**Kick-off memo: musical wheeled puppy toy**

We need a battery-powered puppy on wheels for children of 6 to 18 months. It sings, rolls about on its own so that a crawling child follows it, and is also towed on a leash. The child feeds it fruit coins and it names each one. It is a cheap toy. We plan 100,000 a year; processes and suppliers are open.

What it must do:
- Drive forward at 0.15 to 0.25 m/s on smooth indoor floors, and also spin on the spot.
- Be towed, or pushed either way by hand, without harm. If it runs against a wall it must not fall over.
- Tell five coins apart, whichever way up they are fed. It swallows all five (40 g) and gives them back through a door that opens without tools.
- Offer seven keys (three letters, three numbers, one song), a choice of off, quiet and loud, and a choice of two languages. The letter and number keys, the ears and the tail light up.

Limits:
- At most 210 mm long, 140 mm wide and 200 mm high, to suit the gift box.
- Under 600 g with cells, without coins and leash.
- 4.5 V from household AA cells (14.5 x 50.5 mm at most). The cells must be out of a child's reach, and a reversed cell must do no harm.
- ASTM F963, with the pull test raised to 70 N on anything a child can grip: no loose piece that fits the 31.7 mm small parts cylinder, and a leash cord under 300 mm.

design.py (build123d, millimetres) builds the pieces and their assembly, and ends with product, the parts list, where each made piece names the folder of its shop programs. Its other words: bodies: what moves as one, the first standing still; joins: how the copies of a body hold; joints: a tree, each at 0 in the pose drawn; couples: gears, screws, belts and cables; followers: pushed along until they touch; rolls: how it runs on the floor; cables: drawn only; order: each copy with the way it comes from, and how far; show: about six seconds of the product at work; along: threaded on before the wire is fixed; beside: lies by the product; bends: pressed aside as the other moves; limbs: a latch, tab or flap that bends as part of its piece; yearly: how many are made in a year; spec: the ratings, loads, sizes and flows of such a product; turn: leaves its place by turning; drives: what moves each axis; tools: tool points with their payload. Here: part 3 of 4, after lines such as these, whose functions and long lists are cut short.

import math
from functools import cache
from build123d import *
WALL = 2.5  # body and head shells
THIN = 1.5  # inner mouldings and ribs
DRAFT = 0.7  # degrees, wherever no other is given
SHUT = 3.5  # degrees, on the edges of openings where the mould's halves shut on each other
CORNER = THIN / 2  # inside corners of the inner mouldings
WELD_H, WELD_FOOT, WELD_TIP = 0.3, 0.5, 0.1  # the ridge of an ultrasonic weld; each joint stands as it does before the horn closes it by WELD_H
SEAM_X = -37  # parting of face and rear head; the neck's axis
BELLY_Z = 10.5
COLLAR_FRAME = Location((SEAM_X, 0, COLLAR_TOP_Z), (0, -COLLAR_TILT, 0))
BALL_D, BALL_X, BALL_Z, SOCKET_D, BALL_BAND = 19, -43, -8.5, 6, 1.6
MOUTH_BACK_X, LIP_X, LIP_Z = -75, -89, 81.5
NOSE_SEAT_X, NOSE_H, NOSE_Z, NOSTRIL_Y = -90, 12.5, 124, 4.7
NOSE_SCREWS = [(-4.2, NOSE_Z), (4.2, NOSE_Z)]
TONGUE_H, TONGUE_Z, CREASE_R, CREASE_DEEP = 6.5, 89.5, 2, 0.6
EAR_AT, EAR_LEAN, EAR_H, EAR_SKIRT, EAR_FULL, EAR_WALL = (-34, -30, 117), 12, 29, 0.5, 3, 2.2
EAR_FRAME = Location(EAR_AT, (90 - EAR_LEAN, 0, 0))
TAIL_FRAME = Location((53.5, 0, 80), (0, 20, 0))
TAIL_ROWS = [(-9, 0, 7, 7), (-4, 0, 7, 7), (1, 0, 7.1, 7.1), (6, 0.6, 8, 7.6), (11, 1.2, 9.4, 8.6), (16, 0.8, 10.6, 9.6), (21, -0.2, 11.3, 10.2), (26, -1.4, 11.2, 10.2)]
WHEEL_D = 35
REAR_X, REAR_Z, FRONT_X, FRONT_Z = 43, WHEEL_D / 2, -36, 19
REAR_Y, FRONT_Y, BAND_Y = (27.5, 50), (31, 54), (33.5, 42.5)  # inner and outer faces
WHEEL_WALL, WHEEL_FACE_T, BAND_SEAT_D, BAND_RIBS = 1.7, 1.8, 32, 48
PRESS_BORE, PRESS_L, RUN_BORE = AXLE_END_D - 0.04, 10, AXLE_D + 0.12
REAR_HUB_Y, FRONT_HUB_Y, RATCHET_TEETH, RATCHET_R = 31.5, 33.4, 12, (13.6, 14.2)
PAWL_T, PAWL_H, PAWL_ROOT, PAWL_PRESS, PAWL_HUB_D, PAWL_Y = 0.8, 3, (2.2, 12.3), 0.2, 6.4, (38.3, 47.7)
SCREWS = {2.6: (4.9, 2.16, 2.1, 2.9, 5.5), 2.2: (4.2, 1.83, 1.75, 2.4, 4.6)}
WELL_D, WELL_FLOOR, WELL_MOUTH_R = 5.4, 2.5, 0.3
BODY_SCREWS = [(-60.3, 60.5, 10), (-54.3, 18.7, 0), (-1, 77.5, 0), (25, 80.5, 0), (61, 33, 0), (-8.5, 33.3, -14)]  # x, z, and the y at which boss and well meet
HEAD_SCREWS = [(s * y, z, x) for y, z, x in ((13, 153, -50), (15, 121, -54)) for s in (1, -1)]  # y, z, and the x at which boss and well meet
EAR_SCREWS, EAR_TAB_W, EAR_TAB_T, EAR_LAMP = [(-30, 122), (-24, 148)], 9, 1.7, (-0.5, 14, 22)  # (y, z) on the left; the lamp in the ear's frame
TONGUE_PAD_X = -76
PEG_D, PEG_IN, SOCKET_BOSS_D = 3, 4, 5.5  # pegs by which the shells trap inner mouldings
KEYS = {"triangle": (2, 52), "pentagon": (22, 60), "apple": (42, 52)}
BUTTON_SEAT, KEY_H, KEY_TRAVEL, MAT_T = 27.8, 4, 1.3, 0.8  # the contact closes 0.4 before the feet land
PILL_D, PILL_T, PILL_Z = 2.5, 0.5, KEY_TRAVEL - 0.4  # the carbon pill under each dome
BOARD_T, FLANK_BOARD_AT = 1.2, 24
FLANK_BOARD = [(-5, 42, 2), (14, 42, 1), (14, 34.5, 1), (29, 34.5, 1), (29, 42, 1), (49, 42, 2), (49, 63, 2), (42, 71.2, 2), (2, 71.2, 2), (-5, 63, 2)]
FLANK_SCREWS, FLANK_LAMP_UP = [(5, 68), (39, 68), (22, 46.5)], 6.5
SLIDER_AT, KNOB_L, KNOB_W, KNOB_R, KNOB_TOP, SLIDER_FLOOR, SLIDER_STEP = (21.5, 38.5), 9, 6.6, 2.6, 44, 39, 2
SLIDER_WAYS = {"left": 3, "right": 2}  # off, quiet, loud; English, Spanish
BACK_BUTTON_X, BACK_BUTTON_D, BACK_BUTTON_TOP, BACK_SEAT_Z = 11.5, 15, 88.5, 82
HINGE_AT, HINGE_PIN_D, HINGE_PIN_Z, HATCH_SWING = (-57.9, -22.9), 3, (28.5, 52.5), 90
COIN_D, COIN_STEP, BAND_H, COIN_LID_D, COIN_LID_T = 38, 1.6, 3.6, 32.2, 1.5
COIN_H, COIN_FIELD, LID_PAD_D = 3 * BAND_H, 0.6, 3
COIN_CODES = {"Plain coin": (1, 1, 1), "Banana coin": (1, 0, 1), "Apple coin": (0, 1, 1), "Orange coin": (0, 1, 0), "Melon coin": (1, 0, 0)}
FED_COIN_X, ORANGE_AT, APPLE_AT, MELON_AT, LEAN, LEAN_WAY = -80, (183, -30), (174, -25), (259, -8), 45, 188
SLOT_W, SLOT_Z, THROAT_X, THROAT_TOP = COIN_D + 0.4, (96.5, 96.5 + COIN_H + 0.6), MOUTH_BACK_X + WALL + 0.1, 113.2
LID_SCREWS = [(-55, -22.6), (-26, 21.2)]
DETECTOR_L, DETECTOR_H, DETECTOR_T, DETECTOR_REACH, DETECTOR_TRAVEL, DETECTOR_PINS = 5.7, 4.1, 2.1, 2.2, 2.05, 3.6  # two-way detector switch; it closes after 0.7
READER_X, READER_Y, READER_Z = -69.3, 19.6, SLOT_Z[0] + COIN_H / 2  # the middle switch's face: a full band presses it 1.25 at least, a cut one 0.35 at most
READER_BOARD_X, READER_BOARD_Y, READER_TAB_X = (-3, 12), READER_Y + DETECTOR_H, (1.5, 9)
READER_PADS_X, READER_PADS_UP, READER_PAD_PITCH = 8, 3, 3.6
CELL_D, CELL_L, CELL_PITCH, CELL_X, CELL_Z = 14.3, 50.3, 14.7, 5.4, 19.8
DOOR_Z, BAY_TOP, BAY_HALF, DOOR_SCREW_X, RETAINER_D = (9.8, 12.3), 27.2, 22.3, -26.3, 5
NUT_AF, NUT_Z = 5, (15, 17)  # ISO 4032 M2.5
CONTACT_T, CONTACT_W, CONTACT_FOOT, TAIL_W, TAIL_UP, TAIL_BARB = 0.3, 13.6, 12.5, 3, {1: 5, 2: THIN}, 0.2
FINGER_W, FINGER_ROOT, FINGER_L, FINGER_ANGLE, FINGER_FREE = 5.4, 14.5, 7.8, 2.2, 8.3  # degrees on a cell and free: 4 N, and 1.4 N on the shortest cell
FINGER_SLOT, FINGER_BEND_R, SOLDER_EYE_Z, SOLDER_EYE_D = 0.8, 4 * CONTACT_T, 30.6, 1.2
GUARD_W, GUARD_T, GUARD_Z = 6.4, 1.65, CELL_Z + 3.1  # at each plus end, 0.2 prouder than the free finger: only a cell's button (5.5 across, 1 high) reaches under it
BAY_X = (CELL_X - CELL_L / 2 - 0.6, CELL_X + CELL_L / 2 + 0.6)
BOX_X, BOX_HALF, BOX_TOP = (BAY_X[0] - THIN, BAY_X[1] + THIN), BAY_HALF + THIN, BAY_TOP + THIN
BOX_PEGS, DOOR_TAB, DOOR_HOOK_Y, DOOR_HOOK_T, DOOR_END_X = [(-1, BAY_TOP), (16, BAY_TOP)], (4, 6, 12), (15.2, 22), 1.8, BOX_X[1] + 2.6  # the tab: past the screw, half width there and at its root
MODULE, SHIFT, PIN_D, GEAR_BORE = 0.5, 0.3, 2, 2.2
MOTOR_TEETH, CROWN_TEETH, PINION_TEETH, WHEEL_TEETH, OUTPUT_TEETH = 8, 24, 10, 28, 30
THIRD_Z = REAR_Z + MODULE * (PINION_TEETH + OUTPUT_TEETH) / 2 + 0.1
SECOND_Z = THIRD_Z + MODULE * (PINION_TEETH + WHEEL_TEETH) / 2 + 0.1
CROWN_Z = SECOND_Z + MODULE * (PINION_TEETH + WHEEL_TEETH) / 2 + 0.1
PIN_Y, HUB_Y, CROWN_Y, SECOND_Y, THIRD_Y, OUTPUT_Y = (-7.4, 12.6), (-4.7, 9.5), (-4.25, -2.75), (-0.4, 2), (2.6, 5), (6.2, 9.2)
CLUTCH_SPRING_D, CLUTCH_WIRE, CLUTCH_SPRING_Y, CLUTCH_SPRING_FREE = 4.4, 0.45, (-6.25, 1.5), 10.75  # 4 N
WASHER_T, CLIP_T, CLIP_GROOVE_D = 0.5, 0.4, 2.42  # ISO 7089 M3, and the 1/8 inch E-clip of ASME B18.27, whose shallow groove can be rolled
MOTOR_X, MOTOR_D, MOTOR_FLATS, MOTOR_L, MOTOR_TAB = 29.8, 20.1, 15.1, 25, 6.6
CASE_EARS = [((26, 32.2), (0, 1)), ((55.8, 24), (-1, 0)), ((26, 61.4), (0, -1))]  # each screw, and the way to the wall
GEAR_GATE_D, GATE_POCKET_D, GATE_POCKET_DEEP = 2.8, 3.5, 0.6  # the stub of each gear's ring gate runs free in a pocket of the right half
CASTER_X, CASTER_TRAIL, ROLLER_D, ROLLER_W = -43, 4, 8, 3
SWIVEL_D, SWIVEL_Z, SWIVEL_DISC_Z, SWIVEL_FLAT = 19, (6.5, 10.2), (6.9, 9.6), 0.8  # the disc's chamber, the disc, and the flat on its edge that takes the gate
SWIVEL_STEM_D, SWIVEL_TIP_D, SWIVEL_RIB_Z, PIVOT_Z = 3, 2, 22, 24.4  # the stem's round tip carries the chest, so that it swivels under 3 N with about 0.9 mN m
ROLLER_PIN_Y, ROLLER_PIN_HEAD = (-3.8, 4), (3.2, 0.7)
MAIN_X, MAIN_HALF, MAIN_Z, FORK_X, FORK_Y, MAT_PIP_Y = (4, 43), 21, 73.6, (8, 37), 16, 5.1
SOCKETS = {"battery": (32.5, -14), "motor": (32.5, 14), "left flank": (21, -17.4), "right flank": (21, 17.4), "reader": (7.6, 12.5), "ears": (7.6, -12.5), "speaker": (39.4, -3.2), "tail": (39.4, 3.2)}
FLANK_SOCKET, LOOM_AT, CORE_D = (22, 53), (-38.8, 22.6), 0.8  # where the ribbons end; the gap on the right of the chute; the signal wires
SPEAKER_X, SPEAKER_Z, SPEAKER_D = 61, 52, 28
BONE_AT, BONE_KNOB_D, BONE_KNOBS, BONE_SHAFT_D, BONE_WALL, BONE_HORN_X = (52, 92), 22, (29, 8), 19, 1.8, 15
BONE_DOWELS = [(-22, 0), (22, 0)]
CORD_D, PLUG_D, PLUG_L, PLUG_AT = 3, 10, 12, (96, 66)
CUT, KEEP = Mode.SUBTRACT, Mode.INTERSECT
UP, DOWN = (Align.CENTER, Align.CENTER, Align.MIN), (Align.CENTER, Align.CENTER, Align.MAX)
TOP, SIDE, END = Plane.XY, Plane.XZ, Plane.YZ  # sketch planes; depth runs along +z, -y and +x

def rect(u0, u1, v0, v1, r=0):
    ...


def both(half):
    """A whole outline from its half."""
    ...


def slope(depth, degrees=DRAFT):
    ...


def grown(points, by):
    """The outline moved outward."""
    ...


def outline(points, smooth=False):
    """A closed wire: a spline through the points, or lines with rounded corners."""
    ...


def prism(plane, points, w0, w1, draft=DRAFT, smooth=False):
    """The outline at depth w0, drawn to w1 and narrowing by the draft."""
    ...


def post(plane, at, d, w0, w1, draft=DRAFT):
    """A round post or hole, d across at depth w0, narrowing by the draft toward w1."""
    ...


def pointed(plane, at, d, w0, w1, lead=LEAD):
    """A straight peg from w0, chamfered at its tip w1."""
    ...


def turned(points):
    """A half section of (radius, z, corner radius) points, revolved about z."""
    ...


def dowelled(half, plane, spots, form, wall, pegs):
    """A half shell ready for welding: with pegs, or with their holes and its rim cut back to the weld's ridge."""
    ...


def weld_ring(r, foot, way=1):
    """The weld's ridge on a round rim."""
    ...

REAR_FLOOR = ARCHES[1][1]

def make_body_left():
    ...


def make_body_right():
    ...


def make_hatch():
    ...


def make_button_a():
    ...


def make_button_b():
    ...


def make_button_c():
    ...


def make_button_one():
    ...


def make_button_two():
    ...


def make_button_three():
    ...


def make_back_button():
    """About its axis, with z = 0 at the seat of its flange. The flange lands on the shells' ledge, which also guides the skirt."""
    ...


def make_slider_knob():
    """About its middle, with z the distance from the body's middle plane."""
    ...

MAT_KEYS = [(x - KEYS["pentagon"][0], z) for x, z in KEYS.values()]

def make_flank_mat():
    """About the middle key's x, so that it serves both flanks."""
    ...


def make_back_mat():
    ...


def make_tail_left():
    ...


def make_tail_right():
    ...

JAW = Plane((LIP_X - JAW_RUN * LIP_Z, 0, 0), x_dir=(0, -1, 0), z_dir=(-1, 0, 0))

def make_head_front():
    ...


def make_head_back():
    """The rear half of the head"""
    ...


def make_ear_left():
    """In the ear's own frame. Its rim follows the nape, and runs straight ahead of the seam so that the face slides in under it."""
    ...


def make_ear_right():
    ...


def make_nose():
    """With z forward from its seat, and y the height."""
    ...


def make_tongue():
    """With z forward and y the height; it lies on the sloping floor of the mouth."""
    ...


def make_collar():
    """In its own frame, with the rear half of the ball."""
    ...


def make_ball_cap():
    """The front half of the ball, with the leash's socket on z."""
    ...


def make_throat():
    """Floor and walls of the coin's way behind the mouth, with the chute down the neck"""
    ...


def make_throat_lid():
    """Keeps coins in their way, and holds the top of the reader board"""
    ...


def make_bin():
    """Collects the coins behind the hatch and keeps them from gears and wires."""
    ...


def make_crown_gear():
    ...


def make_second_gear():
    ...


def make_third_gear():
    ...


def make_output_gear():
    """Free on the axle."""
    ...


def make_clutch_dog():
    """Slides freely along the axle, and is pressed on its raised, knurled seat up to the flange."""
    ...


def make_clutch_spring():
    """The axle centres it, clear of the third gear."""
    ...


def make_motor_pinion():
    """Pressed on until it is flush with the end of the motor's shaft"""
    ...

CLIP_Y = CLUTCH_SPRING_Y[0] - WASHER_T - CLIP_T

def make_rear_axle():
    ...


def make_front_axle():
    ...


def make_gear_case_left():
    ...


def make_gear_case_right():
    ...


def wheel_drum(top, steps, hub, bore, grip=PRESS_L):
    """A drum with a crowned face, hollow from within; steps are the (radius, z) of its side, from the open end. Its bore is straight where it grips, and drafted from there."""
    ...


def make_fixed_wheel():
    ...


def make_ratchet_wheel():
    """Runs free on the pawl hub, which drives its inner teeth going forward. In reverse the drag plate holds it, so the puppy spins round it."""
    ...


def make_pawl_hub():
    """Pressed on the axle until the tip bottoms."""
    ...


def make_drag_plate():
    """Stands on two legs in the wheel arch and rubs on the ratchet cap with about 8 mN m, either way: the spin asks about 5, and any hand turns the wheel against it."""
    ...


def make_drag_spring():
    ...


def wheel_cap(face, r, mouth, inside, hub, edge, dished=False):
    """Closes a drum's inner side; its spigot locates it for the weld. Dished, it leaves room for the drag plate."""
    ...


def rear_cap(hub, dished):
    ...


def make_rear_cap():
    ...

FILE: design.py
def make_ratchet_cap():
    return rear_cap(PAWL_Y[0] - 0.03, True)


def make_front_wheel():
    return wheel_drum(FRONT_Y[1], [(WHEEL_D / 2, FRONT_Y[0] + 3), (WHEEL_D / 2 - 0.25, FRONT_Y[1] - 3.4)], FRONT_HUB_Y, PRESS_BORE)


def make_front_cap():
    return wheel_cap(FRONT_Y[0], WHEEL_D / 2, FRONT_Y[0] + 3, WHEEL_D / 2 - WHEEL_WALL, FRONT_HUB_Y - WELD_H - 0.2, 2.2)


def make_tyre():
    with BuildPart() as band:
        with BuildSketch(TOP.offset(BAND_Y[0] + 0.05)):
            Circle(WHEEL_D / 2)
            with PolarLocations(WHEEL_D / 2, BAND_RIBS, 180 / BAND_RIBS):
                Rectangle(0.9, 0.8, mode=CUT)
            Circle(BAND_SEAT_D / 2 - 0.35, mode=CUT)  # stretched onto its seat
        extrude(amount=BAND_Y[1] - BAND_Y[0] - 0.1)
    return band.part


def roller_pin_room():
    at = (CASTER_TRAIL, ROLLER_D / 2)
    return [post(SIDE, at, PIN_D - 0.04, -6, 6, 0), post(SIDE, at, ROLLER_PIN_HEAD[0] + 0.2, -ROLLER_PIN_Y[0], 30, -1)]


def make_caster_fork():
    """About the swivel's axis, with z from the floor. Its greased stem runs in the belly and in a rib above it, and bears on its tip; the collar lands only under a child's hand."""
    (under, top), r, stem, tip, slot = SWIVEL_DISC_Z, 5.1, SWIVEL_STEM_D / 2, SWIVEL_TIP_D / 2, ROLLER_D / 2 + 0.6
    spindle = [(stem, top + 0.2), (stem - 0.04, BELLY_Z + WALL + 0.5), (tip + 0.02, SWIVEL_RIB_Z - 0.5), (tip - 0.02, PIVOT_Z, 0.8), (0, PIVOT_Z)]
    with BuildPart() as fork:
        with Locations((CASTER_TRAIL, 0)):
            add(turned([(0, 0.9), (r - 0.15, 0.9, 4.8), (r, under), (0, under)]))
        add(post(TOP, (0, 0), SWIVEL_D - 2.8, under, 0), mode=KEEP)
        add(turned([(0, under), (SWIVEL_D / 2, under), (SWIVEL_D / 2, top), (2.4, top), (2.4, top + 0.2), *spindle]))
        split(bisect_by=END.offset(SWIVEL_FLAT - SWIVEL_D / 2))
        add(prism(TOP, rect(CASTER_TRAIL - r - 0.1, CASTER_TRAIL + slot, -ROLLER_W / 2 - 0.25, ROLLER_W / 2 + 0.25), 0, ROLLER_D + 0.4), mode=CUT)
        add(prism(TOP, rect(CASTER_TRAIL - GATE_POCKET_D / 2, CASTER_TRAIL + GATE_POCKET_D / 2, -ROLLER_W / 2 - GATE_POCKET_DEEP, ROLLER_W / 2 + GATE_POCKET_DEEP), (ROLLER_D + GATE_POCKET_D) / 2, 0, -DRAFT), mode=CUT)  # room for the stub of the roller's gate, either way round
        for room in roller_pin_room():
            add(room, mode=CUT)
    return fork.part


def make_roller_pin():
    """Knurled under its head"""
    (z0, z1), (head, high), r = ROLLER_PIN_Y, ROLLER_PIN_HEAD, PIN_D / 2
    with BuildPart() as pin:
        add(turned([(0, z0 - high), (head / 2, z0 - high), (head / 2, z0), (r, z0), (r, z1 - 0.2), (r - 0.2, z1), (0, z1)]))
    return pin.part


def make_roller():
    with BuildPart() as roller:
        Cylinder(ROLLER_D / 2, ROLLER_W)
        fillet(roller.edges().filter_by(GeomType.CIRCLE), 0.9)
        Hole(PIN_D / 2 + 0.1)
    return roller.part


# ---------------------------------------------------------------- Battery box and boards

CONTACT_SEATS = [(end, s * y) for end, s in ((0, 1), (1, -1)) for y in (-CELL_PITCH, CELL_PITCH / 2)]  # which end wall, and y; the single contact first
PLUS_ENDS = [(0, -CELL_PITCH), (1, 0), (0, CELL_PITCH)]
TAIL_X = {1: TAIL_BARB - (CONTACT_W - TAIL_W) / 2, 2: 0}  # the single contact's tail stands on its outer leg, beside the bin


def battery_bay():
    with BuildPart() as bay:
        add(prism(TOP, rect(*BAY_X, -BAY_HALF, BAY_HALF, CORNER + 0.05), BAY_TOP, DOOR_Z[0], -0.5))
        add([prism(TOP, rect(BAY_X[0] + 5, BAY_X[1] - 5, y - 0.7, y + 0.7, 0.6), BAY_TOP, BAY_TOP - 4.4) for y in (-CELL_PITCH / 2, CELL_PITCH / 2)], mode=CUT)  # ribs between the cells
        fillet(bay.faces().sort_by(Axis.Z)[-1].edges(), CORNER)
    return bay.part


def door_plan():
    """With a tab at the front, whose edges lean like those of its recess, and a notch for the gear case."""
    (past, tip, root), front = DOOR_TAB, BOX_X[0]
    half = [(BOX_X[1] + 1.2, DOOR_HOOK_Y[0] - 1, 0), (DOOR_END_X, DOOR_HOOK_Y[0] - 0.2, 0), (DOOR_END_X, BOX_HALF, 1), (front, BOX_HALF, 1), (front - slope(BOX_HALF - root, SHUT), root, 0), (DOOR_SCREW_X - past + slope(tip, SHUT), tip, 1)]
    return [*half, (DOOR_SCREW_X - past, 0, 0), *[(x, -y, r) for x, y, r in half[::-1]]]


def make_battery_box():
    rim, plan = DOOR_Z[1], rect(*BOX_X, -BOX_HALF, BOX_HALF, CORNER + THIN)
    with BuildPart() as box:
        add([prism(TOP, plan, BAY_TOP, rim, 0.5), prism(TOP, plan, BAY_TOP, BOX_TOP, 0)])
        fillet(box.faces().sort_by(Axis.Z)[-1].edges(), THIN - 0.1)
        add([pointed(SIDE, at, PEG_D - 0.05, s * BAY_HALF, s * (BOX_HALF + PEG_IN)) for at in BOX_PEGS for s in (1, -1)])
        add(battery_bay(), mode=CUT)
        for end, y in PLUS_ENDS:  # a cell the wrong way round stands on these, off the contact
            inward = 1 - 2 * end
            add(prism(TOP, rect(BAY_X[end] - inward, BAY_X[end] + inward * (GUARD_T + 0.02), y - GUARD_W / 2, y + GUARD_W / 2), BAY_TOP, GUARD_Z, 0.5))
        for k, (end, y) in enumerate(CONTACT_SEATS):
            slot, inward = both([(TAIL_W / 2, 0), (TAIL_W / 2, 1.1), (0.6, 1.1), (0.3, CONTACT_T - 0.03)]), 1 - 2 * end  # a crush rib presses the contact's tail to the wall
            add(prism(TOP, [(BAY_X[end] + inward * v, y + inward * TAIL_X[1 + k % 2] + u) for u, v in slot], BAY_TOP - CORNER - 0.1, BOX_TOP, 0), mode=CUT)
        add([prism(TOP, rect(BAY_X[1] - 1, BOX_X[1] + 1, s * (DOOR_HOOK_Y[0] - 0.2), s * (DOOR_HOOK_Y[1] + 0.2)), rim, rim + 3.5, 0) for s in (1, -1)], mode=CUT)  # the door's hooks pass here
    return box.part


def make_battery_door():
    (face, rim), x, t = DOOR_Z, DOOR_END_X - 0.1, DOOR_HOOK_T
    hook = [(x - t, rim), (x, rim), (x, rim + 1.1), (x + 1.9, rim + 1.1), (x + 1.9, rim + 1.1 + t, 0.4), (x - t, rim + 1.1 + t, 0.6)]
    with BuildPart() as door:
        add(prism(TOP, grown(door_plan(), -0.1), rim, face, 3))
        add([prism(SIDE, hook, s * DOOR_HOOK_Y[0], s * DOOR_HOOK_Y[1], 0) for s in (1, -1)])
        add(post(TOP, (DOOR_SCREW_X, 0), 2.7, face, rim, 0), mode=CUT)
    return door.part


def contact_plan(cells):
    """The flat outline, x across and y the height, and the x of each finger. Over the fingers it is open, for the box's guards."""
    half, top, shoulder, tail = CONTACT_W / 2 + (cells - 1) * CELL_PITCH / 2, BAY_TOP - 0.05, BAY_TOP - CORNER, TAIL_W / 2
    barb = [(tail, shoulder, 0), (tail, top + 0.5, 0), (tail + TAIL_BARB, top + 0.5, 0), (tail, top + 1.2, 0), (tail, top + TAIL_UP[cells], 0.2)]  # bites into the box
    plan = [(-half, shoulder, 0), (-half, CONTACT_FOOT, 0.5), (half, CONTACT_FOOT, 0.5), (half, shoulder, 0), *[(TAIL_X[cells] + x, y, r) for x, y, r in both(barb)]]
    return plan, [(k - (cells - 1) / 2) * CELL_PITCH for k in range(cells)]


def contact(cells):
    """A plate whose fingers are bent toward the cells, along z."""
    plan, fingers = contact_plan(cells)
    r, pivot = FINGER_BEND_R, (FINGER_ROOT, FINGER_BEND_R + CONTACT_T)
    straight = FINGER_L - math.radians(FINGER_ANGLE) * (r + CONTACT_T / 2)
    with BuildSketch(END) as finger:
        with BuildLine():
            arcs = [CenterArc(pivot, radius, -90, FINGER_ANGLE) for radius in (r, r + CONTACT_T)]
            legs = [PolarLine(arc @ 1, straight, FINGER_ANGLE) for arc in arcs]
            Line(legs[0] @ 1, legs[1] @ 1)
            Line(arcs[0] @ 0, arcs[1] @ 0)
        make_face()
    with BuildPart() as plate:
        add(prism(TOP, plan, 0, CONTACT_T, 0))
        add([prism(TOP, rect(x - FINGER_W / 2 - FINGER_SLOT, x + FINGER_W / 2 + FINGER_SLOT, FINGER_ROOT, BAY_TOP), 0, CONTACT_T, 0) for x in fingers], mode=CUT)
        add([Solid.extrude(Pos(x - FINGER_W / 2, 0, 0) * finger.sketch.face(), (FINGER_W, 0, 0)) for x in fingers])
        if cells == 1:
            add(post(TOP, (TAIL_X[cells], SOLDER_EYE_Z), SOLDER_EYE_D, 0, CONTACT_T, 0), mode=CUT)
    return plate.part


def make_end_contact():
    return contact(1)


def make_bridge_contact():
    return contact(2)


def board(plan, holes=()):
    """A bare board with holes (x, y, diameter)."""
    with BuildPart() as card:
        with BuildSketch():
            add(Face(outline(plan)))
            for x, y, d in holes:
                with Locations((x, y)):
                    Circle(d / 2, mode=CUT)
        extrude(amount=BOARD_T, dir=(0, 0, 1))
    return card.part


def flank_plan(side):
    """Outline and holes as seen from outside; on the right, x is mirrored."""
    way, (x, z), ways = 1 if side == "left" else -1, SLIDER_AT, SLIDER_WAYS[side]
    pins = [(x + 2 * k - ways, z, 0.9) for k in range(ways + 1)] + [(x + s * (ways + 2.1), z, 1.5) for s in (-1, 1)]
    return [[(way * p[0], *p[1:]) for p in points] for points in (FLANK_BOARD, [*[(*at, SCREWS[2.2][3]) for at in FLANK_SCREWS], *pins])]


def make_left_flank_board():
    return board(*flank_plan("left"))


def make_right_flank_board():
    return board(*flank_plan("right"))


def main_plan():
    """Notched for the forks that hold it. Its parts hang underneath, and the back button's contact lies on top."""
    edge = [(MAIN_X[0], MAIN_HALF, 1), *[p for x in FORK_X for p in ((x - 0.8, MAIN_HALF, 0), (x - 0.8, MAIN_HALF - 1.5, 0.5), (x + 0.8, MAIN_HALF - 1.5, 0.5), (x + 0.8, MAIN_HALF, 0))], (MAIN_X[1], MAIN_HALF, 1)]
    return [*[(x, -y, r) for x, y, r in edge], *edge[::-1]], [(BACK_BUTTON_X, y, 1.6) for y in (-MAT_PIP_Y, MAT_PIP_Y)]


def make_main_board():
    return board(*main_plan())


def reader_plan():
    """About the middle switch, with a tab for the throat's floor and one for the lid."""
    floor, top, (x0, x1), (t0, t1) = SLOT_Z[0] - READER_Z, THROAT_TOP - READER_Z - 0.1, READER_BOARD_X, READER_TAB_X
    edge = [(x0, 0, 0.5), (t0, 0, 0.3), (t0, THIN, 0.5), (t1, THIN, 0.5), (t1, 0, 0.3), (x1, 0, 0.5)]
    plan = [*[(x, floor - up, r) for x, up, r in edge], *[(x, top + up, r) for x, up, r in edge[::-1]]]
    return plan, [(s * DETECTOR_PINS / 2, row * BAND_H, 0.8) for s in (-1, 1) for row in (-1, 0, 1)]


def make_reader_board():
    return board(*reader_plan())


# ---------------------------------------------------------------- Coins and leash

def coin_parting(code):
    """Just under the top of the highest full band, from where the rim is drafted both ways."""
    return BAND_H * max(k + 1 for k, full in enumerate(code) if full) - 0.6


def coin_cup(code):
    radius = lambda full, z: COIN_D / 2 - COIN_STEP * (not full) - slope(z - coin_parting(code), 0.9)
    rim = []
    for k, full in enumerate(code):
        rim += [(radius(full, z), z, 0.3) for z, beside in ((k * BAND_H, k - 1), ((k + 1) * BAND_H, k + 1)) if beside not in range(3) or code[beside] != full]
    lid, seat = COIN_LID_D / 2 + 0.05, COIN_H - COIN_FIELD - COIN_LID_T - WELD_H
    with BuildPart() as cup:
        add(turned([(0, 0), *rim, (lid, COIN_H), (lid, seat), (lid - 0.9, seat), (lid - 1, 1.8, 0.8), (0, 1.8)]))  # the underside is flat
    return cup.part


def make_plain_coin():
    return coin_cup(COIN_CODES["Plain coin"])


def make_banana_coin():
    return coin_cup(COIN_CODES["Banana coin"])


def make_apple_coin():
    return coin_cup(COIN_CODES["Apple coin"])


def make_orange_coin():
    return coin_cup(COIN_CODES["Orange coin"])


def make_melon_coin():
    return coin_cup(COIN_CODES["Melon coin"])


def make_coin_lid():
    r, field = COIN_LID_D / 2, COIN_H - COIN_FIELD
    with BuildPart() as lid:
        add(turned([(0, field - COIN_LID_T), (r, field - COIN_LID_T), (r, COIN_H, 0.2), (r - 1, COIN_H), (r - 1.4, field), (0, field)]))
        add(weld_ring(r - 0.4, field - COIN_LID_T, -1))
        add(post(TOP, (0, 0), LID_PAD_D, field - COIN_LID_T, field - COIN_LID_T - WELD_H, 10))  # the gate's pad lies inside the coin
    return lid.part


@cache
def bone_form(depth):
    """The upper half of the bone, depth under its surface."""
    with BuildPart() as form:
        Cylinder(BONE_SHAFT_D / 2 - depth, 2 * BONE_KNOBS[0], rotation=(0, 90, 0))
        with GridLocations(2 * BONE_KNOBS[0], 2 * BONE_KNOBS[1], 2, 2):
            Sphere(BONE_KNOB_D / 2 - depth, rotation=(0, 90, 0))
        split(bisect_by=TOP)
    return form.part


def make_bone_back():
    with BuildPart() as half:
        add(bone_form(0))
        add(bone_form(BONE_WALL), mode=CUT)
    return dowelled(half.part, TOP, BONE_DOWELS, bone_form, BONE_WALL, True)


def make_bone_front():
    """With two horns on which the cord is wound; the cord's knot lies inside."""
    horns = [(s * BONE_HORN_X, 0) for s in (1, -1)]
    with BuildPart() as half:
        add(bone_form(0))
        add([prism(TOP, rect(x - 3.5, x + 3.5, -5, 5, 2.5), 6, 21, 4) for x, _ in horns])
        add(bone_form(BONE_WALL), mode=CUT)
        add([prism(TOP, rect(x - 2.1, x + 2.1, -3.6, 3.6, 1.4), 4, 19.5, 3.5) for x, _ in horns], mode=CUT)
        add(post(TOP, (0, 0), CORD_D + 0.4, 5, BONE_SHAFT_D, 0), mode=CUT)
    return dowelled(half.part, TOP, BONE_DOWELS, bone_form, BONE_WALL, False)


def make_leash_plug():
    """Along x. Its split stem snaps into the ball's socket with a barb of 0.4; the cord's fused end lies in the window."""
    r, stem = PLUG_D / 2, SOCKET_D / 2 - 0.1
    with BuildPart() as plug:
        add(turned([(0, -PLUG_L), (r - 1.6, -PLUG_L, 0.6), (r, -PLUG_L + 3, 2), (r, 0, 1), (stem, 0), (stem, 2.2), (stem + 0.5, 2.8), (stem - 0.8, 5.5, 0.4), (0, 5.5)]).rotate(Axis.Y, 90))
        for way in (1, -1):
            add([prism(TOP, rect(-PLUG_L + 2, -5, -2.9, 2.9, 1), 0, way * 6, -1), prism(TOP, rect(-6, 7, -1.2, 1.2), 0, way * 6, -1)], mode=CUT)
            add(prism(TOP, rect(0, 7, -r, r), way * 2.5, way * 6, 0), mode=CUT)  # flats, since the prongs give only sideways
        add(post(END, (0, 0), CORD_D + 0.2, -PLUG_L, -PLUG_L + 3, 0), mode=CUT)
    return plug.part


# ---------------------------------------------------------------- Bought parts

def pan_screw(d, length, head, high, point):
    with BuildPart() as screw:
        add(turned([(0, -length), (d / 2 - point * 0.5, -length), (d / 2, point - length), (d / 2, 0), (head / 2, 0), (head / 2, high, high / 2), (0, high)]))
        with Locations((0, 0, high)):
            for turn in (0, 90):
                Box(d, 0.22 * d, high, rotation=(0, 0, turn), mode=CUT)
    return screw.part


def tapping_screw(d, length):
    return pan_screw(d, length, *SCREWS[d][:2], 0.8 * d)


def make_shell_screw():
    return tapping_screw(2.6, 10)


def make_face_screw():
    return tapping_screw(2.2, 8)


def make_small_screw():
    return tapping_screw(2.2, 6.5)


def make_door_screw():
    return pan_screw(2.5, 8, 5, 2.1, 0.4)


def make_door_nut():
    with BuildPart() as nut:
        with BuildSketch():
            RegularPolygon(NUT_AF / 2, 6, major_radius=False, rotation=30)
        extrude(amount=NUT_Z[1] - NUT_Z[0])
        Hole(1.25)
    return nut.part


def make_clutch_washer():
    with BuildPart() as washer:
        Cylinder(3.5, WASHER_T, align=UP)
        Hole(1.6)
    return washer.part


def make_clutch_clip():
    with BuildPart() as clip:
        Cylinder(3, CLIP_T, align=UP)
        Hole(CLIP_GROOVE_D / 2)
        add(prism(TOP, [(0, -1), (0.8, -1), (3, -1.6), (3, 1.6), (0.8, 1), (0, 1)], 0, CLIP_T, 0), mode=CUT)
    return clip.part


def make_carbon_pill():
    with BuildPart() as pill:
        Cylinder(PILL_D / 2, PILL_T, align=UP)
    return pill.part


def make_screw_retainer():
    with BuildPart() as washer:
        Cylinder(RETAINER_D / 2, 0.5, align=UP)
        Hole(1.25)
    return washer.part


def dowel(d, length):
    with BuildPart() as pin:
        Cylinder(d / 2, length, align=UP)
        chamfer(pin.edges().filter_by(GeomType.CIRCLE), d / 10)
    return pin.part


def make_gear_pin():
    return dowel(PIN_D, PIN_Y[1] - PIN_Y[0])


def make_hinge_pin():
    return dowel(HINGE_PIN_D, HINGE_PIN_Z[1] - HINGE_PIN_Z[0])


def make_cell():
    with BuildPart() as cell:
        Cylinder(CELL_D / 2, CELL_L - 1.2, align=UP)
        fillet(cell.edges().filter_by(GeomType.CIRCLE), 0.5)
        Cylinder(2.55, CELL_L, align=UP)
    return cell.part


def make_lamp():
    with BuildPart() as lamp:
        Cylinder(1.5, 5.16, align=UP)
        fillet(lamp.edges().group_by(Axis.Z)[-1], 1.4)
        Cylinder(1.9, 1, align=UP)
        with GridLocations(2.5, 1, 2, 1):
            Box(0.5, 0.5, 4, align=DOWN)
    return lamp.part


def make_key_lamp():
    """It stands on a flank board, in a window of the mat, and stays clear of the pressed key."""
    with BuildPart() as lamp:
        Box(3.2, 1.6, 1.1, align=UP)
    return lamp.part


def make_motor():
    with BuildPart() as motor:
        for d, z0, z1 in ((MOTOR_D, 0, 5 - MOTOR_L), (MOTOR_D - 1, 5 - MOTOR_L, -MOTOR_L)):  # can and end cap
            with BuildSketch(TOP.offset(z0)):
                Circle(d / 2)
                Rectangle(d, d - MOTOR_D + MOTOR_FLATS, mode=KEEP)
            extrude(amount=z1 - z0)
        fillet(motor.faces().sort_by(Axis.Z)[-1].edges(), 0.9)
        Cylinder(3.05, 1.6, align=UP)
        Cylinder(1.02, 5.2, mode=CUT)
        with Locations((0, 0, -MOTOR_L)):
            Cylinder(3.05, 1.5, align=DOWN)
            with GridLocations(2 * MOTOR_TAB, 1, 2, 1):
                Box(0.4, 2, 3, align=DOWN)
    return motor.part


def make_motor_shaft():
    with BuildPart() as shaft:
        with Locations((0, 0, -2.5)):
            Cylinder(1, 11.5, align=UP)
        chamfer(shaft.edges().group_by(Axis.Z)[-1], 0.2)
    return shaft.part


def make_speaker():
    with BuildPart() as basket:
        add(turned([(0, -2.6), (11, -2.6), (11.2, -0.6), (12, -0.6), (12, 0), (SPEAKER_D / 2, 0), (SPEAKER_D / 2, -1.1), (11.7, -1.1), (11.4, -3.1), (6.75, -3.1), (6.75, -5, 0.5), (0, -5)]))
        with PolarLocations(8.9, 6):
            Cylinder(1.1, 20, mode=CUT)
        with Locations((0, -8.9, -3.1)):
            Box(5, 3.6, 0.7, align=DOWN)  # solder pads
    return basket.part


def make_speaker_cone():
    section = [(11.98, -0.6), (11.2, -0.6), (10.2, -0.4), (9.2, -0.6), (4.9, -2), (2.5, -1.1), (0, -0.8)]
    with BuildPart() as cone:
        add(turned([*section, *[(r, z + 0.25) for r, z in section[::-1]]]))
    return cone.part

def slide_switch(ways):
    long = 4.6 + SLIDER_STEP * ways
    with BuildPart() as switch:
        Box(long - 0.4, 4, 4.5, align=UP)
        with Locations((0, 0, 4.5)):
            Box(long, 4.4, 3.7, align=DOWN)  # steel frame
            Box(SLIDER_STEP * ways + 0.2, 1.7, 2, mode=CUT)
        with GridLocations(2, 1, ways + 1, 1):
            Box(0.6, 0.4, 3.2, align=DOWN)
        with Locations(*[(s * (long - 0.4) / 2, 0, -1) for s in (1, -1)]):
            Box(0.3, 1.1, 4)
    return switch.part


def switch_lever(ways):
    """At the -x end of its travel."""
    with BuildPart() as slider:
        with Locations((-SLIDER_STEP * (ways - 1) / 2, 0, 3.55)):
            Box(2, 1.5, 4.95, align=UP)
    return slider.part


def make_volume_switch():
    return slide_switch(SLIDER_WAYS["left"])


def make_volume_lever():
    return switch_lever(SLIDER_WAYS["left"])


def make_language_switch():
    return slide_switch(SLIDER_WAYS["right"])


def make_language_lever():
    return switch_lever(SLIDER_WAYS["right"])


def make_coin_switch():
    """Standing on the board, with its lever along z."""
    with BuildPart() as case:
        Box(DETECTOR_L, DETECTOR_T, DETECTOR_H, align=UP)
        chamfer(case.edges().filter_by(Axis.Z), 0.2)
        with Locations((0, 0, DETECTOR_H)):
            Box(4.4, 1, DETECTOR_TRAVEL + 0.7, align=DOWN, mode=CUT)  # the lever's room
    return case.part


def make_coin_switch_plunger():
    """The lever, which gives way to a push from either side; it rocks as it sinks"""
    foot, tip = DETECTOR_H - 0.7, DETECTOR_H + DETECTOR_REACH
    with BuildPart() as plunger:
        add(prism(SIDE, [(-2.1, foot), (2.1, foot), (2.1, DETECTOR_H), (0, tip + 0.2, 0.45), (-2.1, DETECTOR_H)], -0.45, 0.45, 0))
    return plunger.part


def make_coin_switch_terminals():
    with BuildPart() as tabs:
        with GridLocations(DETECTOR_PINS, 1, 2, 1):
            Box(0.5, 0.25, BOARD_T + 0.8, align=DOWN)
    return tabs.part


# ---------------------------------------------------------------- Assembly

def on_left(x, z, out=0):
    """A frame whose z points to the puppy's left, out from the middle plane, and whose y points up."""
    return Location(Plane((x, -out, z), x_dir=(1, 0, 0), z_dir=(0, -1, 0)))


def on_right(x, z, out=0):
    return Location(Plane((x, out, z), x_dir=(-1, 0, 0), z_dir=(0, 1, 0)))


def forward(x, y=0, z=0):
    """A frame whose z points to the nose, and whose y points up."""
    return Location(Plane((x, y, z), x_dir=(0, -1, 0), z_dir=(-1, 0, 0)))


def rearward(x, y=0, z=0):
    return Location(Plane((x, y, z), x_dir=(0, 1, 0), z_dir=(1, 0, 0)))


def point(frame, *at):
    return list((frame * Pos(*at)).position)


def axis_of(frame):
    return list(Plane(frame).z_dir)


FLANKS, ROWS = (on_left, on_right), (1, 0, -1)
EAR_FRAMES = (EAR_FRAME, Location((EAR_AT[0], -EAR_AT[1], EAR_AT[2]), (EAR_LEAN - 90, 0, 0)))
EAR_LAMPS = [frame * Location((EAR_LAMP[0], s * EAR_LAMP[1], EAR_LAMP[2] - 1), (0, 0, 90)) for frame, s in zip(EAR_FRAMES, (1, -1))]
TAIL_LAMP = TAIL_FRAME * Pos(0, 0, TAIL_ROWS[0][0] + 1.05)
MOTOR_FRAME = rearward(MOTOR_X, 0, CROWN_Z) * Rot(0, 0, 90)
CLUTCH_FRAME = on_right(REAR_X, REAR_Z) * Rot(0, 0, 180 / OUTPUT_TEETH)
KNOBS = [on_left(*SLIDER_AT), on_right(SLIDER_AT[0] - SLIDER_STEP / 2, SLIDER_AT[1])]
COIN_SWITCHES = [on_left(READER_X, READER_Z + row * BAND_H, -READER_BOARD_Y) for row in ROWS]
CONTACTS = [(forward if end else rearward)(BAY_X[end], y) for end, y in CONTACT_SEATS]
MATS = [*[flank(KEYS["pentagon"][0], 0, FLANK_BOARD_AT) for flank in FLANKS], Pos(BACK_BUTTON_X, 0, MAIN_Z + BOARD_T)]
KEY_LAMPS = [mat * Pos(x, z + FLANK_LAMP_UP) for mat in MATS[:2] for x, z in MAT_KEYS]
PILLS = [(mat, MATS[mat] * Pos(*at, PILL_Z)) for mat, keys in enumerate((MAT_KEYS, MAT_KEYS, [(0, 0)])) for at in keys]
LEAN_Z = (COIN_D / 2 - 0.46) * math.sin(math.radians(LEAN)) + 0.09
LEAN_OUT = COIN_D / 2 - 0.3 + (2 * COIN_H - 0.3 - LEAN_Z + 0.3 / math.cos(math.radians(LEAN))) / math.tan(math.radians(LEAN))
COINS = {
    "Plain coin": Pos(FED_COIN_X, 0, SLOT_Z[0]),
    "Orange coin": Pos(*ORANGE_AT),
    "Apple coin": Pos(*APPLE_AT, COIN_H),
    "Banana coin": Location(APPLE_AT, (0, 0, LEAN_WAY)) * Location((LEAN_OUT, 0, LEAN_Z), (0, LEAN, 0)),
    "Melon coin": Pos(*MELON_AT),
}

if __name__ == "__main__":
    shell_screw, small_screw, gear_pin = make_shell_screw(), make_small_screw(), make_gear_pin()
    knob, flank_mat, lamp, cell, face_screw = make_slider_knob(), make_flank_mat(), make_lamp(), make_cell(), make_face_screw()
    tyre, carbon_pill, front_wheel, front_cap = make_tyre(), make_carbon_pill(), make_front_wheel(), make_front_cap()
    end_contact, bridge_contact, coin_lid, key_lamp = make_end_contact(), make_bridge_contact(), make_coin_lid(), make_key_lamp()
    coin_switch, plunger, terminals = make_coin_switch(), make_coin_switch_plunger(), make_coin_switch_terminals()
    assembly = Compound(children=[
        Location() * make_body_left(),  # Body left-1
        Location() * make_body_right(),  # Body right-1
        Location() * make_hatch(),  # Hatch-1
        Location() * make_bin(),  # Bin-1
        Pos(*HINGE_AT, HINGE_PIN_Z[0]) * make_hinge_pin(),  # Hinge pin-1
        Location() * make_button_a(),  # Button A-1
        Location() * make_button_b(),  # Button B-1
        Location() * make_button_c(),  # Button C-1
        Location() * make_button_one(),  # Button one-1
        Location() * make_button_two(),  # Button two-1
        Location() * make_button_three(),  # Button three-1
        Pos(BACK_BUTTON_X, 0, BACK_SEAT_Z) * make_back_button(),  # Back button-1
        *[place * knob for place in KNOBS],  # Slider knob
        on_left(*SLIDER_AT, FLANK_BOARD_AT) * Pos(SLIDER_STEP, 0) * make_volume_lever(),  # Volume lever-1
        on_right(*SLIDER_AT, FLANK_BOARD_AT) * Pos(SLIDER_STEP, 0) * make_language_lever(),  # Language lever-1
        on_left(*SLIDER_AT, FLANK_BOARD_AT) * make_volume_switch(),  # Volume switch-1
        on_right(*SLIDER_AT, FLANK_BOARD_AT) * make_language_switch(),  # Language switch-1
        *[place * flank_mat for place in MATS[:2]],  # Flank mat
        *[place * key_lamp for place in KEY_LAMPS],  # Key lamp
        MATS[2] * make_back_mat(),  # Back mat-1
        *[place * carbon_pill for _, place in PILLS],  # Carbon pill
        on_left(0, 0, FLANK_BOARD_AT - BOARD_T) * make_left_flank_board(),  # Left flank board-1
        on_right(0, 0, FLANK_BOARD_AT - BOARD_T) * make_right_flank_board(),  # Right flank board-1
        Pos(0, 0, MAIN_Z) * make_main_board(),  # Main board-1
        *[flank(*at, BOARD_T - FLANK_BOARD_AT) * small_screw for flank in FLANKS[::-1] for at in FLANK_SCREWS],  # Board screw
        *[on_right(x, z, meet + WELL_FLOOR) * shell_screw for x, z, meet in BODY_SCREWS],  # Body screw
        rearward(SPEAKER_X, 0, SPEAKER_Z) * make_speaker(),  # Speaker-1
        rearward(SPEAKER_X, 0, SPEAKER_Z) * make_speaker_cone(),  # Speaker cone-1
        TAIL_FRAME * make_tail_left(),  # Tail left-1
        TAIL_FRAME * make_tail_right(),  # Tail right-1
        *[place * lamp for place in (*EAR_LAMPS, TAIL_LAMP)],  # Lamp
        Location() * make_head_front(),  # Head front-1
        Location() * make_head_back(),  # Head back-1
        *[rearward(meet + WELL_FLOOR, y, z) * shell_screw for y, z, meet in HEAD_SCREWS],  # Head screw
        EAR_FRAMES[0] * make_ear_left(),  # Ear left-1
        EAR_FRAMES[1] * make_ear_right(),  # Ear right-1
        *[forward(SEAM_X - EAR_TAB_T - 0.05, s * y, z) * shell_screw for s in (1, -1) for y, z in EAR_SCREWS],  # Ear screw
        forward(NOSE_SEAT_X) * make_nose(),  # Nose-1
        Location(JAW) * make_tongue(),  # Tongue-1
        *[rearward(*at) * face_screw for at in (*[(NOSE_SEAT_X + WALL, y, z) for y, z in NOSE_SCREWS], (TONGUE_PAD_X, 0, TONGUE_Z - 1))],  # Face screw
        COLLAR_FRAME * make_collar(),  # Collar-1
        COLLAR_FRAME * forward(BALL_X, 0, BALL_Z) * make_ball_cap(),  # Ball cap-1
        Location() * make_throat(),  # Throat-1
        Location() * make_throat_lid(),  # Throat lid-1
        *[Pos(*at, THROAT_TOP + THIN) * small_screw for at in LID_SCREWS],  # Lid screw
        on_left(READER_X, READER_Z, -READER_BOARD_Y - BOARD_T) * make_reader_board(),  # Reader board-1
        *[place * coin_switch for place in COIN_SWITCHES],  # Coin switch
        *[place * plunger for place in COIN_SWITCHES],  # Coin switch plunger
        *[place * terminals for place in COIN_SWITCHES],  # Coin switch terminals
        Location() * make_gear_case_left(),  # Gear case left-1
        Location() * make_gear_case_right(),  # Gear case right-1
        *[on_right(*at, WELL_FLOOR) * shell_screw for at, _ in CASE_EARS],  # Case screw
        MOTOR_FRAME * make_motor(),  # Motor-1
        MOTOR_FRAME * make_motor_shaft(),  # Motor shaft-1
        MOTOR_FRAME * Rot(0, 0, 180 / MOTOR_TEETH) * make_motor_pinion(),  # Motor pinion-1
        *[on_right(REAR_X, z, PIN_Y[0]) * gear_pin for z in (CROWN_Z, SECOND_Z, THIRD_Z)],  # Gear pin
        on_right(REAR_X, CROWN_Z) * make_crown_gear(),  # Crown gear-1
        on_right(REAR_X, SECOND_Z) * make_second_gear(),  # Second gear-1
        on_right(REAR_X, THIRD_Z) * make_third_gear(),  # Third gear-1
        CLUTCH_FRAME * make_output_gear(),  # Output gear-1
        CLUTCH_FRAME * make_clutch_dog(),  # Clutch dog-1
        CLUTCH_FRAME * Pos(0, 0, CLUTCH_SPRING_Y[0]) * make_clutch_spring(),  # Clutch spring-1
        CLUTCH_FRAME * Pos(0, 0, CLIP_Y + CLIP_T) * make_clutch_washer(),  # Clutch washer-1
        on_right(REAR_X, REAR_Z, CLIP_Y) * make_clutch_clip(),  # Clutch clip-1
        on_right(REAR_X, REAR_Z) * make_rear_axle(),  # Rear axle-1
        on_right(FRONT_X, FRONT_Z) * make_front_axle(),  # Front axle-1
        on_left(REAR_X, REAR_Z) * make_fixed_wheel(),  # Fixed wheel-1
        on_right(REAR_X, REAR_Z) * make_ratchet_wheel(),  # Ratchet wheel-1
        on_right(REAR_X, REAR_Z) * make_pawl_hub(),  # Pawl hub-1
        on_right(REAR_X, REAR_Z) * make_drag_plate(),  # Drag plate-1
        on_right(REAR_X, REAR_Z, REAR_FLOOR) * make_drag_spring(),  # Drag spring-1
        on_left(REAR_X, REAR_Z) * make_rear_cap(),  # Rear cap-1
        on_right(REAR_X, REAR_Z) * make_ratchet_cap(),  # Ratchet cap-1
        *[flank(REAR_X, REAR_Z) * tyre for flank in FLANKS],  # Tyre
        *[flank(FRONT_X, FRONT_Z) * front_wheel for flank in FLANKS],  # Front wheel
        *[flank(FRONT_X, FRONT_Z) * front_cap for flank in FLANKS],  # Front cap
        Pos(CASTER_X, 0) * make_caster_fork(),  # Caster fork-1
        on_right(CASTER_X + CASTER_TRAIL, ROLLER_D / 2) * make_roller(),  # Roller-1
        on_right(CASTER_X + CASTER_TRAIL, ROLLER_D / 2) * make_roller_pin(),  # Roller pin-1
        Location() * make_battery_box(),  # Battery box-1
        Location() * make_battery_door(),  # Battery door-1
        Location((DOOR_SCREW_X, 0, DOOR_Z[0]), (180, 0, 0)) * make_door_screw(),  # Door screw-1
        Pos(DOOR_SCREW_X, 0, DOOR_Z[1] + 0.1) * make_screw_retainer(),  # Screw retainer-1
        Pos(DOOR_SCREW_X, 0, NUT_Z[0]) * make_door_nut(),  # Door nut-1
        *[place * end_contact for place in CONTACTS[::2]],  # End contact
        *[place * bridge_contact for place in CONTACTS[1::2]],  # Bridge contact
        *[(forward(CELL_X + CELL_L / 2, row * CELL_PITCH, CELL_Z) if row else rearward(CELL_X - CELL_L / 2, 0, CELL_Z)) * cell for row in ROWS],  # Cell
        COINS["Plain coin"] * make_plain_coin(),  # Plain coin-1
        COINS["Orange coin"] * make_orange_coin(),  # Orange coin-1
        COINS["Apple coin"] * make_apple_coin(),  # Apple coin-1
        COINS["Banana coin"] * make_banana_coin(),  # Banana coin-1
        COINS["Melon coin"] * make_melon_coin(),  # Melon coin-1
        *[place * coin_lid for place in COINS.values()],  # Coin lid
        Location((*BONE_AT, BONE_KNOB_D / 2), (180, 0, 0)) * make_bone_back(),  # Bone back-1
        Pos(*BONE_AT, BONE_KNOB_D / 2) * make_bone_front(),  # Bone front-1
        Location((*PLUG_AT, PLUG_D / 2), (0, 0, 180)) * make_leash_plug(),  # Leash plug-1
    ])


# ---------------------------------------------------------------- Product

WHITE, PINK, GLOW = "#f6f4f2 plastic", "#ff4f9a plastic", "#ff4fae translucent plastic"
BLUE, ORANGE, GREEN, YELLOW = (f"{colour} translucent plastic" for colour in ("#1f8fe8", "#ffa514", "#7ed321", "#ffd21f"))
X, Y, Z, AHEAD, LEFT, BELOW = [1, 0, 0], [0, 1, 0], [0, 0, 1], [-1, 0, 0], [0, -1, 0], [0, 0, -1]
MADE = [  # material, finish, pieces
    ("ABS", WHITE, ["Body left", "Body right", "Hatch", "Bin", "Head front", "Head back", "Throat", "Throat lid", "Gear case left", "Gear case right", "Battery box", "Battery door", "Bone back", "Bone front"]),
    ("ABS", PINK, ["Collar", "Ball cap", "Slider knob", "Fixed wheel", "Ratchet wheel", "Rear cap", "Ratchet cap", "Front wheel", "Front cap", *COINS, "Coin lid"]),
    ("ABS", GLOW, ["Ear left", "Ear right", "Tail left", "Tail right"]),
    ("ABS", BLUE, ["Button A", "Button three", "Back button"]),
    ("ABS", ORANGE, ["Button B"]),
    ("ABS", GREEN, ["Button C", "Button two"]),
    ("ABS", YELLOW, ["Button one"]),
    ("ABS", "#4a2414 plastic", ["Nose"]),
    ("ABS", "#ee4f4f plastic", ["Tongue"]),
    ("acetal (POM)", "white plastic", ["Motor pinion", "Second gear", "Output gear", "Pawl hub", "Drag plate", "Caster fork", "Roller", "Leash plug"]),
    ("PA6", "#e8e0c8 plastic", ["Crown gear", "Third gear", "Clutch dog"]),
    ("TPE", PINK, ["Tyre"]),
    ("silicone", "#d8d8d8 translucent plastic", ["Flank mat", "Back mat"]),
    ("bolt steel 23MnB4", "nickel", ["Rear axle", "Front axle"]),
    ("cold-heading steel C10C", "nickel", ["Roller pin"]),
    ("spring steel", "steel", ["Clutch spring", "Drag spring"]),
    ("spring steel", "nickel", ["End contact", "Bridge contact"]),
    ("FR4", "green plastic", ["Main board", "Left flank board", "Right flank board", "Reader board"]),
]
UNITS = {  # name as sold: its pieces with their grams and finish
    "small brushed DC motor 130, 6 V, 12500 rpm": [("Motor", 16.6, "zinc steel"), ("Motor shaft", 0.27, "steel")],
    "nylon retaining washer for M2.5, 5 x 0.5": [("Screw retainer", 0.01, "white plastic")],
    "E-clip 1/8 inch, ASME B18.27, for a groove of 2.42 x 0.45": [("Clutch clip", 0.05, "steel")],
    "small loudspeaker 28 x 5, 8 ohm, 0.5 W": [("Speaker", 5.2, "zinc steel"), ("Speaker cone", 0.16, "black plastic")],
    "slide switch SP3T, 3 positions, 10.6 x 4.4, 2 mm travel, lever 4": [("Volume switch", 0.46, "steel"), ("Volume lever", 0.04, "black plastic")],
    "slide switch SPDT, 8.6 x 4.4, 2 mm travel, lever 4": [("Language switch", 0.37, "steel"), ("Language lever", 0.04, "black plastic")],
    "two-way detector switch 5.7 x 4.1 x 2.1, 0.3 N, on at 0.7 of 2.05 travel, 10 mA 5 V, PCB": [("Coin switch", 0.07, "black plastic"), ("Coin switch plunger", 0.01, "white plastic"), ("Coin switch terminals", 0.004, "brass")],
    "conductive carbon rubber pill 2.5 x 0.5, under 100 ohm": [("Carbon pill", 0.003, "black rubber")],
    "white chip LED 1206, 3.2 x 1.6 x 1.1": [("Key lamp", 0.01, "white plastic")],
}
STANDARD = {
    "TAPPING 2.6x10": ["Body screw", "Head screw", "Case screw", "Ear screw"], "TAPPING 2.2x8": ["Face screw"], "TAPPING 2.2x6.5": ["Board screw", "Lid screw"],
    "ISO7045 M2.5x8": ["Door screw"], "ISO4032 M2.5": ["Door nut"], "CELL AA": ["Cell"], "LED 3": ["Lamp"],
    "ISO2338 2x20": ["Gear pin"], "ISO2338 3x24": ["Hinge pin"], "ISO7089 M3": ["Clutch washer"],
}
PIECES = {
    **{name: {"folder": name.lower().replace(" ", "_"), "material": material, "finish": finish} for material, finish, names in MADE for name in names},
    **{name: {"bought": unit, "grams": grams, "finish": finish} for unit, parts in UNITS.items() for name, grams, finish in parts},
    **{name: {"bought": part} for part, names in STANDARD.items() for name in names},
}
PIECES["Cell"]["grams"] = 23  # alkaline
PIECES["Screw retainer"]["threads"] = [{"male": False, "d": 2.5, "pitch": 0.45, "from": [0, 0, 0], "to": [0, 0, 0.5]}]  # its teeth ride on the screw's thread
for springy in ("End contact", "Bridge contact", "Pawl hub", "Speaker cone"):
    PIECES[springy]["flexible"] = True

FLANK_BUTTONS = [(f"Button {name}", flank(*KEYS[shape], BUTTON_SEAT), mat) for flank, mat, names in zip(FLANKS, ("Flank mat-1", "Flank mat-2"), ("ABC", ("one", "two", "three"))) for name, shape in zip(names, KEYS)]
ALL_BUTTONS = [*FLANK_BUTTONS, ("Back button", Pos(BACK_BUTTON_X, 0, BACK_SEAT_Z), "Back mat-1")]
COIN_WAY = MOUTH_BACK_X - 1.5 + COIN_D / 2 - FED_COIN_X  # to where it tips onto the ramp, with its edge still in the mouth
PULLS = [
    ("Ear left-1", LEFT), ("Ear right-1", Y), ("Nose-1", AHEAD), ("Ball cap-1", AHEAD), ("Tail left-1", axis_of(TAIL_FRAME)), ("Tail left-1", X), ("Fixed wheel-1", LEFT), ("Ratchet wheel-1", Y), ("Front wheel-1", LEFT),
    ("Head back-1", Y), ("Back button-1", BELOW), ("Battery door-1", BELOW), ("Hatch-1", BELOW),
]
LEVELS = list(zip(("Top", "Middle", "Bottom"), ROWS, (1, 2, 3)))


def copies(name, first, last):
    return [f"{name}-{k}" for k in range(first, last + 1)]


def joint(name, kind, at, axis, on="frame", **more):
    return {"name": name, "type": kind, "on": on, "moves": name, "at": list(at), "axis": axis, **more}


def put(names, way=None, travel=20):
    return {"put": [names] if isinstance(names, str) else names, **({"from": way, "travel": travel} if way else {})}


def group(name, *steps):
    return {"group": name, "steps": list(steps)}


def lead(d, colour, *points):
    """A wire through the points, heading at each from the one before to the one after."""
    spots = [Vector(*p) for p in points]
    ways = [sum(((b - a).normalized() for a, b in zip(spots[max(k - 1, 0):k + 1], spots[max(k - 1, 0) + 1:k + 2])), Vector()).normalized() for k in range(len(spots))]
    return {"d": d, "finish": f"{colour} plastic", "through": [["frame", list(spot), list(way)] for spot, way in zip(spots, ways)]}


def plug(socket, dx=0, dy=0):
    """The last two points of a wire, up into a socket under the main board."""
    x, y = SOCKETS[socket]
    return (x + dx, y + dy, MAIN_Z - 5), (x + dx, y + dy, MAIN_Z)


def down_the_neck(lane):
    """A core of the head's loom: down beside the chute, under the bin's latch and up behind the bin."""
    (x, y), off = LOOM_AT, lane * CORE_D
    return (x + off, y, 98), (x + off, y, 80), (x + off, y + 0.2, 63), (x + 0.5, 25 + off, 46), (x + 5.5, 25 + off, 41.2), (-20, 25 + off, 41.2), (-7, 21.5 + off, 42), (-1, 17.5 + off, 49)


def ear_wire(k, s):
    """Lead s of ear k: through the notch in the rear head, over the throat to the right, down the neck."""
    side = 2 * k - 1
    lane, pin = 2 + side + s / 2, side * (1 + s / 2)
    leg = [point(EAR_LAMPS[k], s * side * 1.25, 0, w) for w in (-3.5, -12)]
    x = LOOM_AT[0] + lane * CORE_D
    inside = [(-29, side * 24, 131 - s / 2), (x, 22, 124)] if k else [(-29, -22, 131 - s / 2), (x + 3, 0, 129), (x, 18, 127.5), (x, 22.8, 120)]
    behind = [(-0.5 + pin * CORE_D, 16, 58), (-0.5 + pin * CORE_D, 8, 64), (0.5 + pin * CORE_D, -6, 64.5), (4, pin - 11.5, 65)]
    return lead(CORE_D, "red" if s > 0 else "black", *leg, *inside, (x, LOOM_AT[1], 110), *down_the_neck(lane), *behind, *plug("ears", 0, pin))


def flank_core(side, lane):
    """One core of the ribbon from a flank board to the main board, folded beside the gear case: 70 long on the left, 110 on the right."""
    (x, z), back = FLANK_SOCKET, FLANK_BOARD_AT - BOARD_T
    fold = {
        "left": [(x, -back, z), (x, -19.6, z - 3.5), (x, -19.4, 35), (x, -16.2, 31.5), (x, -13, 35), (x, -13, 57), (x - 1, -16.8, 65)],
        "right": [(x, back, z), (x, 20, z - 3.2), (x, 20.1, 34), (x, 17.6, 31.3), (x, 15.1, 34), (x - 6, 15.1, 56), (x - 8, 11.5, 60), (x - 9, -5, 60), (x - 9, -7.8, 62.8), (x - 9, -5, 65.5), (x - 3, 13, 65.3)],
    }[side]
    return lead(CORE_D, "grey", *[(u + lane, y, w) for u, y, w in fold], *plug(f"{side} flank", lane))


def reader_core(row):
    """One core of the ribbon from the reader, along the throat and down the neck."""
    pad, lane = (READER_X + READER_PADS_X, READER_BOARD_Y + BOARD_T, READER_Z + READER_PADS_UP + READER_PAD_PITCH * row), row - 2
    z = 106 + row * CORE_D
    return lead(CORE_D, "grey", pad, (pad[0] + 3.5, pad[1] + 3, (pad[2] + z) / 2), (-48, 26, z), (LOOM_AT[0] + lane * CORE_D - 1.5, 23.4, z - 2.5), *down_the_neck(lane), (2, 14 + row, 60), *plug("reader", 0, row))


def flank_steps(k, side, buttons, switch, inward):
    return [
        group(f"{side} mat", put(f"Flank mat-{k}"), put(copies("Carbon pill", 3 * k - 2, 3 * k), inward)),
        group(f"{side} keys", put(f"{side.title()} flank board-1"), put([f"{switch} switch-1", f"{switch} lever-1"], [-c for c in inward]), put(copies("Key lamp", 3 * k - 2, 3 * k), [-c for c in inward]), put(f"@{side} mat", [-c for c in inward])),
        put([f"Slider knob-{k}", *[f"{name}-1" for name, *_ in buttons]], inward, 50),
        put(f"@{side} keys", inward, 50),
        put(copies("Board screw", 3 * k - 2, 3 * k), inward),
    ]


def wheel_group(name, drum, cap, inward, *more):
    return group(name, put(drum), *[put(copy, inward) for copy in (*more, cap)])


product = {
    "name": "Musical feeding puppy on wheels",
    "yearly": 100000,
    "pieces": PIECES,
    "bodies": {
        "frame": ["Body left-1"],
        "rear axle": ["Rear axle-1", "Output gear-1", "Clutch dog-1", "Clutch spring-1", "Clutch washer-1", "Clutch clip-1", "Fixed wheel-1", "Rear cap-1", "Tyre-1", "Pawl hub-1"],  # the output gear slips on it in towing and under overload
        "ratchet wheel": ["Ratchet wheel-1", "Ratchet cap-1", "Tyre-2"],
        "third gear": ["Third gear-1"],
        "second gear": ["Second gear-1"],
        "crown gear": ["Crown gear-1"],
        "rotor": ["Motor shaft-1", "Motor pinion-1"],
        "front axle": ["Front axle-1", *copies("Front wheel", 1, 2), *copies("Front cap", 1, 2)],
        "caster": ["Caster fork-1", "Roller pin-1"],
        "roller": ["Roller-1"],
        "hatch": ["Hatch-1"],
        "volume": ["Slider knob-1", "Volume lever-1"],
        "language": ["Slider knob-2", "Language lever-1"],
        "coin": ["Plain coin-1", "Coin lid-1"],
        **{name.lower(): [f"{name}-1"] for name, *_ in ALL_BUTTONS},
        **{f"{level.lower()} switch": [f"Coin switch plunger-{k}"] for level, _, k in LEVELS},
    },
